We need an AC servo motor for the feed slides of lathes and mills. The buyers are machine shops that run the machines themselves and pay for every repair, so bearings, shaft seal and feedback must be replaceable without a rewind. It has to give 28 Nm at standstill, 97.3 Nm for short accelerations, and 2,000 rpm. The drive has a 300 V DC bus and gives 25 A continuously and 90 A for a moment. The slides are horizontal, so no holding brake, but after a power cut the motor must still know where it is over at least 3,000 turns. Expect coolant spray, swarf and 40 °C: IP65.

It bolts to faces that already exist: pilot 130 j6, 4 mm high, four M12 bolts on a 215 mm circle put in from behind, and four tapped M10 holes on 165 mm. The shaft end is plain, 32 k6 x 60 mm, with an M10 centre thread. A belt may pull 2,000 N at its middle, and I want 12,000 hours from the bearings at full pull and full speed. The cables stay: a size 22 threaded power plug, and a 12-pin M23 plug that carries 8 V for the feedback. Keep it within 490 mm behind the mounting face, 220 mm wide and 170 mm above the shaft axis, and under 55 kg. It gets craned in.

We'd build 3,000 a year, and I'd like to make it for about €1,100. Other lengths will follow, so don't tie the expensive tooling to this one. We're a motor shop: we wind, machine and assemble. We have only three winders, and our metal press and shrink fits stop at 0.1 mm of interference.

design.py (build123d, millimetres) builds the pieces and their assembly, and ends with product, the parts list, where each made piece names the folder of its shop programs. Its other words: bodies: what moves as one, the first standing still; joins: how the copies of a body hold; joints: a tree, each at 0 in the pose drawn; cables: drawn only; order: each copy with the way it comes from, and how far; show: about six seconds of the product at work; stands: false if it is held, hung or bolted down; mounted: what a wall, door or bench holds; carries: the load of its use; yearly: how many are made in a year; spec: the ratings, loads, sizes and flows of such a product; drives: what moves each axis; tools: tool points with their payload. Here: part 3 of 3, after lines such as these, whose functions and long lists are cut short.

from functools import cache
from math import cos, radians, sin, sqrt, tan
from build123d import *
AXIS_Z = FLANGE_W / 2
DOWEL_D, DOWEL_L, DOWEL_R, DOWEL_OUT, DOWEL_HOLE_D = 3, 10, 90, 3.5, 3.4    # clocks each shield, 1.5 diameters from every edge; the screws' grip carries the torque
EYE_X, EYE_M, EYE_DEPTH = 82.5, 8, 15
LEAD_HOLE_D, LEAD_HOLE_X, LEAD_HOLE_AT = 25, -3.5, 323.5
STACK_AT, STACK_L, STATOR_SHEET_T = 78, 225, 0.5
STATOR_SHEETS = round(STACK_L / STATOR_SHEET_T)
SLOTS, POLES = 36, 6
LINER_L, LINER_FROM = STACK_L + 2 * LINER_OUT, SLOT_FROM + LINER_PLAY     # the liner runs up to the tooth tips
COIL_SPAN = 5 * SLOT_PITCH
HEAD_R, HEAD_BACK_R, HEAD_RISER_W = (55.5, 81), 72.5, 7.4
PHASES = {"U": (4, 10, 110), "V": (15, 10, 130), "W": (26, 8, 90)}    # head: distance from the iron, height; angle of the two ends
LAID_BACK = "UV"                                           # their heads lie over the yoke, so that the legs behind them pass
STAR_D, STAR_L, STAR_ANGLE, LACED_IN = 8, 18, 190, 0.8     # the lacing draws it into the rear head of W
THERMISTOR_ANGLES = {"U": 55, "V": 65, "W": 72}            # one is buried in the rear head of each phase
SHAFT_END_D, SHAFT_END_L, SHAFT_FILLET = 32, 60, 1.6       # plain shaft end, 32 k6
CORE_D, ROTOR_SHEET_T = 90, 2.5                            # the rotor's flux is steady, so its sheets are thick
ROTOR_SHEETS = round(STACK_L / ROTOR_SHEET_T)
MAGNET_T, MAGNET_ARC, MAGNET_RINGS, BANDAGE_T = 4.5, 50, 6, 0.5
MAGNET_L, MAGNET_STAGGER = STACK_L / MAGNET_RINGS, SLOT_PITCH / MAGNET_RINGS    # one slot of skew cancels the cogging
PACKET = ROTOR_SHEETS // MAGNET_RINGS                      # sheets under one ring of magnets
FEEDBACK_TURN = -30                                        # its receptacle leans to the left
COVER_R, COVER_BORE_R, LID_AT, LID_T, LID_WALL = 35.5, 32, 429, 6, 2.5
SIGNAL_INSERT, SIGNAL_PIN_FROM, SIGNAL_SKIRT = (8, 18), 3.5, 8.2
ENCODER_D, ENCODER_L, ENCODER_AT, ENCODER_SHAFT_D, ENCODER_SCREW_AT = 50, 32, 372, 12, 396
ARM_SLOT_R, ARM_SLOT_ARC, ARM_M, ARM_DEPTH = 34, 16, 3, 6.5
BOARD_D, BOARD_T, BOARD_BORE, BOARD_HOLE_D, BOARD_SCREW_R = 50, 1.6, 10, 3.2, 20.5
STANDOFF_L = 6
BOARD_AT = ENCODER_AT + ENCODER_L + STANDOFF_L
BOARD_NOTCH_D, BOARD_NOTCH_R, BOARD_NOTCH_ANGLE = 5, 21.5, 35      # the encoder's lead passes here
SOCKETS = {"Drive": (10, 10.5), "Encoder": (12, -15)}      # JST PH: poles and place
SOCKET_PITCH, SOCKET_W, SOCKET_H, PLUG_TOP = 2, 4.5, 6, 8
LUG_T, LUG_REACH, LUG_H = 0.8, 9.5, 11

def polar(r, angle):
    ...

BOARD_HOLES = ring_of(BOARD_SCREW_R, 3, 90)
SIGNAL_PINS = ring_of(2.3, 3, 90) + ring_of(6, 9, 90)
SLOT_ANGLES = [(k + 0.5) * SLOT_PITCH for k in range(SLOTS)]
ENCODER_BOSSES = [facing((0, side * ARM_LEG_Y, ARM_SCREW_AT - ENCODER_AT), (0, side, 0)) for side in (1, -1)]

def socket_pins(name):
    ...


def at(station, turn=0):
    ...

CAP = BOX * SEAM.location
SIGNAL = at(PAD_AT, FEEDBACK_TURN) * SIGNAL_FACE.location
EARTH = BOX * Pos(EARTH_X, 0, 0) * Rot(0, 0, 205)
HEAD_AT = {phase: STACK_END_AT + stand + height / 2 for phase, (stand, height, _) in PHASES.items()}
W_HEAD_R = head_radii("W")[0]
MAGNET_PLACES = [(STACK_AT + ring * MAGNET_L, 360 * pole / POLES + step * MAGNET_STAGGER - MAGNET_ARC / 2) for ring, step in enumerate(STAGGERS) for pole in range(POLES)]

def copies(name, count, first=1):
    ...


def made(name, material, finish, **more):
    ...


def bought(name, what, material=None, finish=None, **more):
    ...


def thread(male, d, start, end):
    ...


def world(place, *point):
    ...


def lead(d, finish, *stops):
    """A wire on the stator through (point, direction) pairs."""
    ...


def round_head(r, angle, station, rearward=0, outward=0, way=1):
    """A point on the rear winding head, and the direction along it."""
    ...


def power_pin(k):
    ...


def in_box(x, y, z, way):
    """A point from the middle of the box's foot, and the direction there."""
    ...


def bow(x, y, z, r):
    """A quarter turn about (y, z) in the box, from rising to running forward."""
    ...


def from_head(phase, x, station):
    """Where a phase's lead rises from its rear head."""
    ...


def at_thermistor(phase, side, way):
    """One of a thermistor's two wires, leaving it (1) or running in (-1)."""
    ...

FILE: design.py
def winding_in(slot_angle):
    pole = 360 / POLES
    return next(f"Winding {phase}-1" for phase, (_, _, angle) in PHASES.items() if abs((slot_angle - angle) % pole - pole / 2) == COIL_SPAN / 2)


def put(names, way=None, travel=None, **more):
    return {"put": [names] if isinstance(names, str) else names, **({"from": list(way), "travel": travel} if way else {}), **more}


def radial(angle):
    c, s = polar(1, angle)
    return -c, 0, s


def outward(place):
    return [round(v, 4) for v in Plane(place).z_dir]


FRONT, REAR, UP, DOWN, RIGHT = (0, -1, 0), (0, 1, 0), (0, 0, 1), (0, 0, -1), (1, 0, 0)
PAINT, BLACK, ALLOY = "#1c1d20 paint", "blackened steel", "aluminium A380"
STATOR_PACK, ROTOR_PACK = copies("Stator sheet", STATOR_SHEETS), copies("Rotor sheet", ROTOR_SHEETS)
MAGNETS, LINERS, WEDGES = copies("Magnet", len(MAGNET_PLACES)), copies("Slot liner", SLOTS), copies("Slot wedge", SLOTS)
PACKETS, THERMISTORS = [ROTOR_PACK[k:k + PACKET] for k in range(0, ROTOR_SHEETS, PACKET)], copies("Thermistor", len(PHASES))
SEPARATORS = {phase: copies("Coil separator", 2 * POLES, 1 + 2 * POLES * k) for k, phase in enumerate(LAID_BACK)}
PAPERS = {phase: copies("Phase paper", 2, 1 + 2 * k) for k, phase in enumerate(LAID_BACK)}
FRONT_RINGS, REAR_RINGS = ([f"{end} bearing inner ring-1", f"{end} bearing outer ring-1"] for end in ("Front", "Rear"))
POWER_UNIT, SIGNAL_UNIT = ["Power receptacle-1", "Power insert-1", *copies("Power pin", 8)], ["Feedback receptacle-1", "Feedback insert-1", *copies("Feedback pin", 12)]
POWER_NAME, SIGNAL_NAME = "circular power receptacle, shell size 22, 8 crimp pins that click in from behind, 500 V 41 A", "M23 signal receptacle, 12 pins, 60 V 7 A"
ENCODER_NAME = "optical absolute multiturn encoder, 512 sine periods, 4096 turns, RS-485 clock and data, with memory for the motor's data, 5 V 0.5 W, taper shaft 1:10"
PLUG_AT = BOARD_AT + BOARD_T + PLUG_TOP
FEEDBACK = at(0, FEEDBACK_TURN)
NOTCH = polar(BOARD_NOTCH_R, BOARD_NOTCH_ANGLE)
ENCODER_PLUG_Y, DRIVE_PLUG_Y = SOCKETS["Encoder"][1], SOCKETS["Drive"][1]
INWARD = [-v for v in outward(SIGNAL)]
WIRE_COLOURS = ("red", "blue", "white", "brown", "green", "yellow", "grey", "pink", "black", "violet")
LANE = 1.9      # the power leads pass two abreast between the cap's bosses
WIRE_R = (ENCODER_D / 2 + COVER_BORE_R) / 2


def signal_wire(colour, pin, pole):
    """From a pin of the receptacle, past the board's edge, down into a pole of the drive plug."""
    x, reach = 0.6 * pole, (WIRE_R - DRIVE_PLUG_Y) / 2
    return lead(1, f"{colour} rubber", (world(SIGNAL, *pin, SIGNAL_PIN_FROM), INWARD), (world(SIGNAL, *pin, 1.5 - SIGNAL_SKIRT), INWARD), (world(FEEDBACK, x, WIRE_R, PLUG_AT), REAR),
                (world(FEEDBACK, (x + pole) / 2, WIRE_R - reach, PLUG_AT + reach), INWARD), (world(FEEDBACK, pole, DRIVE_PLUG_Y, PLUG_AT), FRONT))


def across(a, b):
    return [q - p for p, q in zip(world(FEEDBACK, *a, 0), world(FEEDBACK, *b, 0))]

product = {
    "name": "AC servo motor, frame 112",
    "yearly": 3000,
    "pieces": {
        **made("Housing", "aluminium 6063-T6", PAINT),
        **made("Flange", ALLOY, "aluminium"),
        **made("Rear shield", ALLOY, PAINT),
        **made("Encoder housing", ALLOY, PAINT),
        **made("Encoder lid", ALLOY, PAINT),
        **made("Connector box", ALLOY, PAINT),
        **made("Box cap", ALLOY, PAINT),
        **made("Receptacle flange", "aluminium 5052-H32", PAINT),
        **made("Rating plate", "aluminium 5052-H32", "#3a3b40 paint"),
        **made("Shaft", "alloy steel 42CrMo4", "steel"),
        **made("Stator sheet", "electrical steel M400-50A", "steel"),      # with the mill's weldable insulating coat EC-5 on both faces
        **made("Rotor sheet", "steel DC01", "steel"),
        **made("Balance disc", "aluminium 6061-T6", "aluminium"),
        **made("Bearing retainer", "mild steel S235", "zinc steel"),
        **made("Torque arm", "stainless spring steel 301", "stainless steel", flexible=True),
        **made("Slot liner", "PET", "#efe6cf plastic", flexible=True),
        **made("Slot wedge", "PET", "#d9b77a plastic", flexible=True),
        **made("Coil separator", "PET", "#efe6cf plastic", flexible=True),
        **made("Phase paper", "PET", "#efe6cf plastic", flexible=True),
        **made("Feedback board", "FR4", "green"),
        # 6 coils of 5 turns, 7 wires in hand, fill the slots to 43 %; U is wound against V and W.
        # A phase has 0.042 ohm and gives 89 V at 2000 rpm; the motor gives 1.27 Nm/A.
        **{name: entry for phase, grams in zip(PHASES, (1700, 1800, 1800)) for name, entry in
           bought(f"Winding {phase}", "enamelled copper wire 1.25, class H, wound in the slots", "copper", "copper", grams=grams).items()},
        **bought("Star point", "parallel crimp 16 mm2 in a glass-fibre sleeve, class H", "glass", "white plastic", grams=5),
        **bought("Thermistor", "PTC thermistor 130 C, one of three in series, DIN 44082", "PET", "blue plastic"),
        **bought("Lacing", "glass-fibre lacing cord, flat 3 x 0.3, class H", "glass", "white plastic", grams=3),
        **bought("Magnet", "sintered rare-earth magnet segment, 1.05 T, R49.5 x R45.1 x 50 deg x 37.5, 180 C", "sintered steel", "nickel", grams=58),
        **bought("Bandage", "glass-fibre banding tape 0.25 x 20 with resin, class H", "glass", "#c9c08a plastic", grams=68),
        **bought("Front bearing inner ring", "ball bearing 6208-2RS C3, 40 x 80 x 18", "bearing steel 100Cr6", "steel", grams=110),
        **bought("Front bearing outer ring", "ball bearing 6208-2RS C3, 40 x 80 x 18", "bearing steel 100Cr6", "steel", grams=260),
        **bought("Rear bearing inner ring", "ball bearing 6206-2RS C3, 30 x 62 x 16", "bearing steel 100Cr6", "steel", grams=60),
        **bought("Rear bearing outer ring", "ball bearing 6206-2RS C3, 30 x 62 x 16", "bearing steel 100Cr6", "steel", grams=140),
        **bought("Snap ring", "snap ring SW 40 for shafts", "spring steel", BLACK, flexible=True),
        **bought("Wave spring", "wave spring for a bearing of 62, 5.5 high, 300 N at 3 mm", "spring steel", "steel", flexible=True),
        **bought("Shaft seal", "radial shaft seal DIN 3760 AS 40 x 52 x 7 FKM", "rubber FKM", "#5a3528 rubber", grams=12),
        **bought("Flange O-ring", "ORING 165x2", "rubber FKM"),
        **bought("Shield O-ring", "ORING 168x2", "rubber FKM"),
        **bought("Encoder O-ring", "ORING 85x2", "rubber FKM"),
        **bought("Lid O-ring", "ORING 65x1.5", "rubber FKM"),
        **bought("Feedback O-ring", "ORING 21x1.5", "rubber FKM"),
        **bought("Receptacle O-ring", "ORING 31.5x1.5", "rubber FKM"),
        **bought("Bearing O-ring", "ORING 61.5x2", "rubber FKM"),
        **bought("Screw O-ring", "ORING 3.5x1", "rubber FKM"),
        **bought("Foot O-ring", "O-ring 44 x 1.5 FKM, laid in its groove", "rubber FKM", "black rubber"),
        **bought("Cap O-ring", "O-ring 51 x 1.5 FKM, laid in its groove", "rubber FKM", "black rubber"),
        **bought("Dowel", f"ISO2338 {DOWEL_D}x{DOWEL_L}"),
        **bought("Eye bolt", "lifting eye bolt DIN 580 M8", "steel C45", PAINT, grams=55, threads=[thread(True, EYE_M, (0, 0, 0), (0, 0, -13))]),
        **bought("Drive rivet", "round head grooved pin ISO 8746 1.6 x 5", "brass C260", "brass"),
        **bought("Encoder case", ENCODER_NAME, "aluminium 6061-T6", "aluminium", grams=170,
                 threads=[thread(False, ARM_M, world(boss, 0, 0, 0), world(boss, 0, 0, -ARM_DEPTH)) for boss in ENCODER_BOSSES]
                 + [thread(False, ARM_M, (x, y, ENCODER_L), (x, y, ENCODER_L - ARM_DEPTH)) for x, y in BOARD_HOLES]),
        **bought("Encoder shaft", ENCODER_NAME, "stainless steel 304", "stainless steel", grams=30),
        **bought("Standoff", "hexagon spacer M3 x 6, male and female", "brass C360", "brass",
                 threads=[thread(True, ARM_M, (0, 0, 0), (0, 0, -5)), thread(False, ARM_M, (0, 0, STANDOFF_L), (0, 0, 0.8))]),
        **bought("Drive socket", "JST B10B-PH-K socket, 2 A", "PA6", "white plastic", grams=1),
        **bought("Drive plug", "JST PHR-10 plug, 2 A", "PA6", "white plastic", grams=1),
        **bought("Encoder socket", "JST B12B-PH-K socket, 2 A", "PA6", "white plastic", grams=1),
        **bought("Encoder plug", "JST PHR-12 plug, 2 A", "PA6", "white plastic", grams=1),
        **bought("Feedback receptacle", SIGNAL_NAME, "brass C360", "nickel"),
        **bought("Feedback insert", SIGNAL_NAME, "PBT-GF30 V0", "black plastic"),
        **bought("Feedback pin", SIGNAL_NAME, "brass C360", "gold"),
        **bought("Power receptacle", POWER_NAME, "brass C360", "nickel"),
        **bought("Power insert", POWER_NAME, "PBT-GF30 V0", "black plastic"),
        **bought("Power pin", POWER_NAME, "brass C360", "gold"),
        **bought("Lead bush", "snap bushing for a hole of 25 in a wall of 9", "PA6", "black plastic"),
        **bought("Earth lug", "ring terminal M4, 4 mm2, bent 90 deg", "copper", "tin"),
        **bought("Earth washer", "toothed lock washer DIN 6798 A 4.3", "spring steel", "zinc steel"),
        # Every screw but the earth's has a locking patch on its thread, DIN 267-28
        **bought("Earth screw", "ISO4762 M4x6"),
        **bought("Flange washer", "ISO7089 M6", finish=BLACK),
        **bought("Flange screw", "ISO4762 M6x25", finish=BLACK),
        **bought("Shield screw", "ISO4762 M6x25", finish=BLACK),
        **bought("Balancing screw", "ISO4026 M8x8"),
        **bought("Retainer screw", "ISO4762 M5x12"),
        **bought("Encoder screw", "ISO4762 M5x50"),
        **bought("Arm washer", "ISO7089 M3"),
        **bought("Arm screw", "ISO4762 M3x6"),
        **bought("Board screw", "ISO4762 M3x6"),
        **bought("Encoder housing screw", "ISO4762 M4x12", finish=BLACK),
        **bought("Lid screw", "ISO4762 M4x12", finish=BLACK),
        **bought("Feedback screw", "ISO4762 M2.5x6", finish=BLACK),
        **bought("Foot screw", "ISO4762 M4x10", finish=BLACK),
        **bought("Cap screw", "ISO4762 M3x20", finish=BLACK),
        **bought("Receptacle screw", "ISO4762 M3x8", finish=BLACK),
    },
    "bodies": {
        "stator": ["Housing-1"],
        "rotor": ["Shaft-1", *ROTOR_PACK, *MAGNETS, *copies("Balance disc", 2), *copies("Balancing screw", 4), "Bandage-1",
                  FRONT_RINGS[0], REAR_RINGS[0], "Snap ring-1", "Encoder shaft-1", "Encoder screw-1"],
    },
    "joins": [
        # The stator's sheets are welded along their notches, and the pack is bonded into the housing over its whole length
        *[[a, b, "weld"] for a, b in zip(STATOR_PACK, STATOR_PACK[1:])],
        *[[sheet, "Housing-1", "glue"] for sheet in STATOR_PACK],
        *[[liner, STATOR_PACK[0], "glue"] for liner in LINERS],
        *[[name, winding_in(angle), "glue"] for name, angle in zip(LINERS + WEDGES, 2 * SLOT_ANGLES)],
        *[[name, f"Winding {phase}-1", "glue"] for phase in LAID_BACK for name in SEPARATORS[phase] + PAPERS[phase]],
        *[[name, f"Winding {phase}-1", "glue"] for name, phase in zip(THERMISTORS, PHASES)], ["Star point-1", "Winding W-1", "glue"],
        *[[name, "Winding W-1", "tie"] for name in copies("Lacing", 2)],
        # The rotor's sheets are bonded into six packets, which are shrunk on; the last sheet stands beyond the seat
        *[[a, b, "glue"] for packet in PACKETS for a, b in zip(packet, packet[1:])],
        *[[sheet, "Shaft-1", "press"] for sheet in ROTOR_PACK[:-1]],
        *[[disc, "Shaft-1", "press"] for disc in copies("Balance disc", 2)],
        *[[name, ROTOR_PACK[int((station - STACK_AT + MAGNET_L / 2) / ROTOR_SHEET_T)], "glue"] for name, (station, _) in zip(MAGNETS, MAGNET_PLACES)],
        ["Bandage-1", "Balance disc-1", "glue"], ["Bandage-1", "Balance disc-2", "glue"],
        [FRONT_RINGS[0], "Shaft-1", "press"], [REAR_RINGS[0], "Shaft-1", "press"], [FRONT_RINGS[1], "Flange-1", "press"],
        ["Snap ring-1", "Shaft-1", "snap"], ["Shaft seal-1", "Flange-1", "press"],
        *[[name, "Housing-1", "press"] for name in copies("Dowel", 2) + copies("Drive rivet", 2)],
        ["Lead bush-1", "Housing-1", "snap"],
        *[[f"{name} socket-1", "Feedback board-1", "solder"] for name in SOCKETS],
        # The plugs are pushed in by hand with the lid off, and are held by their contacts and a friction lock
        *[[f"{name} plug-1", f"{name} socket-1", "press"] for name in SOCKETS],
    ],
    "joints": [{"name": "shaft", "type": "hinge", "on": "stator", "moves": "rotor", "at": [0, 0, AXIS_Z], "axis": [0, 1, 0]}],
    "drives": [{"joint": "shaft", "by": ["Winding U-1", "Magnet-1"], "rated": 28, "peak": 97.3, "speed": 12000, "brake": False}],
    "tools": [{"on": "Shaft-1", "at": [0, -SHAFT_END_L / 2, AXIS_Z], "payload_kg": 10}],      # a pulley or coupling
    "carries": [{"on": ["Shaft-1"], "newtons": 2000}],                                      # the pull of a belt
    # Supplies, both from the drive in its cabinet, which also holds their fuses, the current limit and the stop circuit:
    #   power     3 phases from a 300 V DC bus, 22 A standing, 81 A for 0.4 s at 99 V a phase -> pins U, V, W -> leads of 4 mm2 -> windings -> star point
    #   earth     pin PE -> lead of 4 mm2 -> lug on bare metal of the housing; shields, covers, box, cap and shells meet it on unpainted joints
    #   sensor    two pins -> three thermistors in series, one in each phase, on which the drive trips; the two brake pins stay free
    #   feedback  8 V 0.15 A -> M23 receptacle -> drive plug -> board (5 V regulator, surge diodes) -> encoder plug -> encoder, 5 V 0.1 A;
    #             sine, cosine, clock and data each run as a pair, the last two at RS-485 levels; the encoder holds the motor's data
    # The leads of 4 mm2 have silicone jackets, are brazed to the coil ends, and are laced to the heads against pull.
    # Each lead makes a loop in the box, so that the receptacle draws out 30 with its wires on; the earth's loop is the longest, and is taut last.
    "cables": [
        lead(3.6, "black rubber", from_head("U", -LANE, 315), in_box(-LANE, -4, 6, (0, 0.5, 1)), *bow(-LANE, -9, 26, 12), power_pin(0)),
        lead(3.6, "brown rubber", from_head("V", LANE, HEAD_AT["V"]), in_box(LANE, 1.5, 6, (0, 0.3, 1)), *bow(LANE, -6, 22, 12), power_pin(1)),
        lead(3.6, "grey rubber", from_head("W", LEAD_HOLE_X, 332), in_box(LEAD_HOLE_X, 7.5, 2, UP), *bow(-LANE, -6, 28, 16), power_pin(5)),
        lead(3.6, "green and yellow rubber", (world(EARTH, 0, -LUG_REACH, LUG_H), UP), in_box(3, 18, 34, (-0.3, 0, 1)), *bow(1, 2, 34.5, 16)[1:], power_pin(4)),
        lead(0.8, "blue rubber", at_thermistor("U", -1, 1), round_head(HEAD_R[1] + 3.8, 57.6, HEAD_AT["U"] - 0.6), round_head(HEAD_R[1] + 1.2, 79.5, 317, 0.3),
             in_box(-11, -3, -6, UP), *bow(-11, 6, 12, 7), in_box(-10.5, -11, 19.5, (0, -1, 0.4)), power_pin(6)),
        lead(0.8, "blue rubber", at_thermistor("U", 1, 1), round_head(HEAD_R[1] + 3.8, 57.2, HEAD_AT["U"] + 2.8, 0.7),
             round_head(HEAD_R[1] + 3.8, 62.8, HEAD_AT["V"] - 2.8, 0.7), at_thermistor("V", -1, -1)),
        lead(0.8, "blue rubber", at_thermistor("V", 1, 1), round_head(HEAD_R[1] + 3.8, 66.5, HEAD_AT["V"] + 4, 1.6),
             round_head(HEAD_R[1] - 1, 70.5, HEAD_AT["W"] - 1, 0.4, -2), at_thermistor("W", -1, -1)),
        lead(0.8, "blue rubber", at_thermistor("W", 1, 1), round_head(W_HEAD_R + 4, 75.2, HEAD_AT["W"] + 0.3), round_head(W_HEAD_R + 4, 80.5, HEAD_AT["W"] - 1),
             in_box(-8, 6, -12, UP), in_box(-8, 7.5, 1, (0, 0.6, 1)), *bow(-8, 11, 13, 6), in_box(-8, -11, 19.5, (0, -1, 0.4)), power_pin(7)),
        lead(3.6, "black rubber", round_head(HEAD_R[1] + 1.8, 124, HEAD_AT["U"], 0.4), round_head(HEAD_R[1] + 2.3, 144, HEAD_AT["V"] + 6, 0.5),
             round_head(W_HEAD_R + 6, 160, HEAD_AT["W"] - 1.3), round_head(W_HEAD_R + 5.7, STAR_ANGLE - 7, HEAD_AT["W"] - 0.7, 0, -0.12)),
        lead(3.6, "brown rubber", round_head(HEAD_R[1] - 6.5, 143, HEAD_AT["V"] + 7.1), round_head(W_HEAD_R + 2.2, 160, HEAD_AT["W"] - 2.8),
             round_head(W_HEAD_R + 2.3, STAR_ANGLE - 7, HEAD_AT["W"] - 2.1, 0, -0.12)),
        lead(3.6, "grey rubber", round_head(W_HEAD_R + 1.8, 143, HEAD_AT["W"] + 1.1, 0, 0.05), round_head(W_HEAD_R + 2.2, 160, HEAD_AT["W"] + 1.1),
             round_head(W_HEAD_R + 2.4, STAR_ANGLE - 7, HEAD_AT["W"] + 1.6, 0, -0.12)),
        *[signal_wire(colour, pin, pole) for colour, pin, (pole, _) in zip(WIRE_COLOURS, sorted(SIGNAL_PINS[2:], reverse=True), socket_pins("Drive"))],
        lead(2.6, "black rubber", (world(FEEDBACK, *NOTCH, ENCODER_AT + ENCODER_L), REAR), (world(FEEDBACK, *NOTCH, PLUG_AT - 1), REAR),
             (world(FEEDBACK, NOTCH[0] / 2, (NOTCH[1] + ENCODER_PLUG_Y) / 2, PLUG_AT + 10.5), across(NOTCH, (0, ENCODER_PLUG_Y))), (world(FEEDBACK, 0, ENCODER_PLUG_Y, PLUG_AT), FRONT)),
    ],
    "order": [
        put("Housing-1"),
        {"group": "stator pack", "steps": [
            put(STATOR_PACK[0]), *[put(sheet, REAR, 5) for sheet in STATOR_PACK[1:]],
            put(LINERS, REAR, LINER_L + 5),
            *[step for phase in LAID_BACK for step in (
                put(f"Winding {phase}-1", in_place="wound"), put(SEPARATORS[phase][:POLES], FRONT, 15), put(SEPARATORS[phase][POLES:], REAR, 15),
                put(PAPERS[phase][0], FRONT, 5), put(PAPERS[phase][1], REAR, 5))],
            put("Winding W-1", in_place="wound"), put(WEDGES, REAR, LINER_L + 40),
            put("Star point-1", radial(STAR_ANGLE), 20), *[put(name, radial(THERMISTOR_ANGLES[phase]), 25) for name, phase in zip(THERMISTORS, PHASES)],
            put(copies("Lacing", 2), in_place="tied")]},
        put("@stator pack", REAR, 320),
        put("Dowel-1", FRONT, 20), put("Dowel-2", REAR, 20),
        {"group": "flange", "steps": [
            put("Flange-1"), put(FRONT_RINGS, REAR, 30), put("Bearing retainer-1", REAR, 20), put(copies("Retainer screw", 4), REAR, 20), put("Flange O-ring-1", REAR, 20)]},
        *[{"group": f"packet {k}", "steps": [put(packet[0]), *[put(sheet, REAR, 5) for sheet in packet[1:]]]} for k, packet in enumerate(PACKETS, 1)],
        {"group": "rotor", "steps": [
            put("Shaft-1"), put("Balance disc-1", FRONT, 145),
            *[put(f"@packet {k}", REAR, 300) for k in range(1, MAGNET_RINGS + 1)],
            put("Balance disc-2", REAR, 70),
            *[put(name, radial(angle + MAGNET_ARC / 2), 20) for name, (_, angle) in zip(MAGNETS, MAGNET_PLACES)],
            put("Bandage-1", in_place="wound"),
            # The rotor is magnetised, and balanced to G 2.5 in both discs
            put(copies("Balancing screw", 2), FRONT, 15), put(copies("Balancing screw", 2, 3), REAR, 15),
            put(REAR_RINGS, REAR, 35), put("@flange", FRONT, 110), put("Snap ring-1", FRONT, 80)]},
        put("@rotor", FRONT, 370),
        put(copies("Flange washer", 8), FRONT, 20), put(copies("Flange screw", 8), FRONT, 40),
        put("Shaft seal-1", FRONT, 75),
        {"group": "shield", "steps": [put("Rear shield-1"), put("Wave spring-1", FRONT, 25), put("Bearing O-ring-1", FRONT, 20), put("Shield O-ring-1", FRONT, 20), put("Encoder O-ring-1", REAR, 20)]},
        put("@shield", REAR, 35), put(copies("Shield screw", 4), REAR, 35),
        put("Lead bush-1", UP, 20), put("Earth lug-1", UP, 20), put("Earth washer-1", UP, 20), put("Earth screw-1", UP, 20),
        {"group": "box", "steps": [put("Connector box-1"), put("Foot O-ring-1", DOWN, 10)]},
        put("@box", UP, 30), put(copies("Foot screw", 4), UP, 65),
        # The leads, with their pins crimped on, are drawn out through the box's bore and clicked into the insert;
        # the receptacle then goes home, and their slack is laid into its loop through the open joint
        {"group": "power receptacle", "steps": [put(POWER_UNIT), put("Receptacle O-ring-1", REAR, 10)]},
        put("@power receptacle", FRONT, 20), put("Receptacle flange-1", FRONT, 30), put(copies("Receptacle screw", 4), FRONT, 30),
        {"group": "cap", "steps": [put("Box cap-1"), put(["Cap O-ring-1", *copies("Screw O-ring", 2)], [-v for v in outward(CAP)], 10)]},
        put("@cap", outward(CAP), 30), put(copies("Cap screw", 2), outward(CAP), 40),
        {"group": "encoder", "steps": [
            put(["Encoder case-1", "Encoder shaft-1"]), put("Torque arm-1", FRONT, 35),
            put("Arm screw-1", outward(SIGNAL), 15), put("Arm screw-2", INWARD, 15), put(copies("Standoff", 3), REAR, 15)]},
        put("@encoder", REAR, 25), put("Encoder screw-1", REAR, 65), put(copies("Arm washer", 2), REAR, 50), put(copies("Arm screw", 2, 3), REAR, 55),
        {"group": "board", "steps": [put("Feedback board-1"), put(["Drive socket-1", "Encoder socket-1"], REAR, 10)]},
        put("@board", REAR, 15), put(copies("Board screw", 3), REAR, 20), put("Encoder plug-1", REAR, 15),
        {"group": "encoder housing", "steps": [
            put("Encoder housing-1"), put("Feedback O-ring-1", outward(SIGNAL), 10), put(SIGNAL_UNIT, outward(SIGNAL), 15), put(copies("Feedback screw", 4), outward(SIGNAL), 35)]},
        put("@encoder housing", REAR, 70), put(copies("Encoder housing screw", 4), REAR, 75), put("Drive plug-1", REAR, 25),
        {"group": "lid", "steps": [put("Encoder lid-1"), put("Lid O-ring-1", FRONT, 10)]},
        put("@lid", REAR, 15), put(copies("Lid screw", 4), REAR, 25),
        put(copies("Eye bolt", 2), UP, 50), put("Rating plate-1", RIGHT, 10), put(copies("Drive rivet", 2), RIGHT, 15),
    ],
    "show": [{"move": {"shaft": 180}, "seconds": 1}, {"move": {"shaft": -180}, "seconds": 1.5}, {"move": {"shaft": 0}, "seconds": 0.8},
             {"move": {"shaft": 1440}, "seconds": 3, "steady": True}],
    "stands": False,
    "mounted": ["Flange-1"],
    "spec": {
        "size": [197, 499, 246], "grams": 48000, "volts": 300, "ip": 65,
        "mates": [["Flange-1", "PCD 215"], ["Flange-1", "PCD 165"], ["Shaft-1", "M10"]],
        "loads": [{"on": "Shaft-1", "newtons": 2000, "way": [0, 0, -1], "at": [0, -SHAFT_END_L / 2, AXIS_Z]}, {"joint": "shaft", "newton_metres": 97.3}],
    },
}
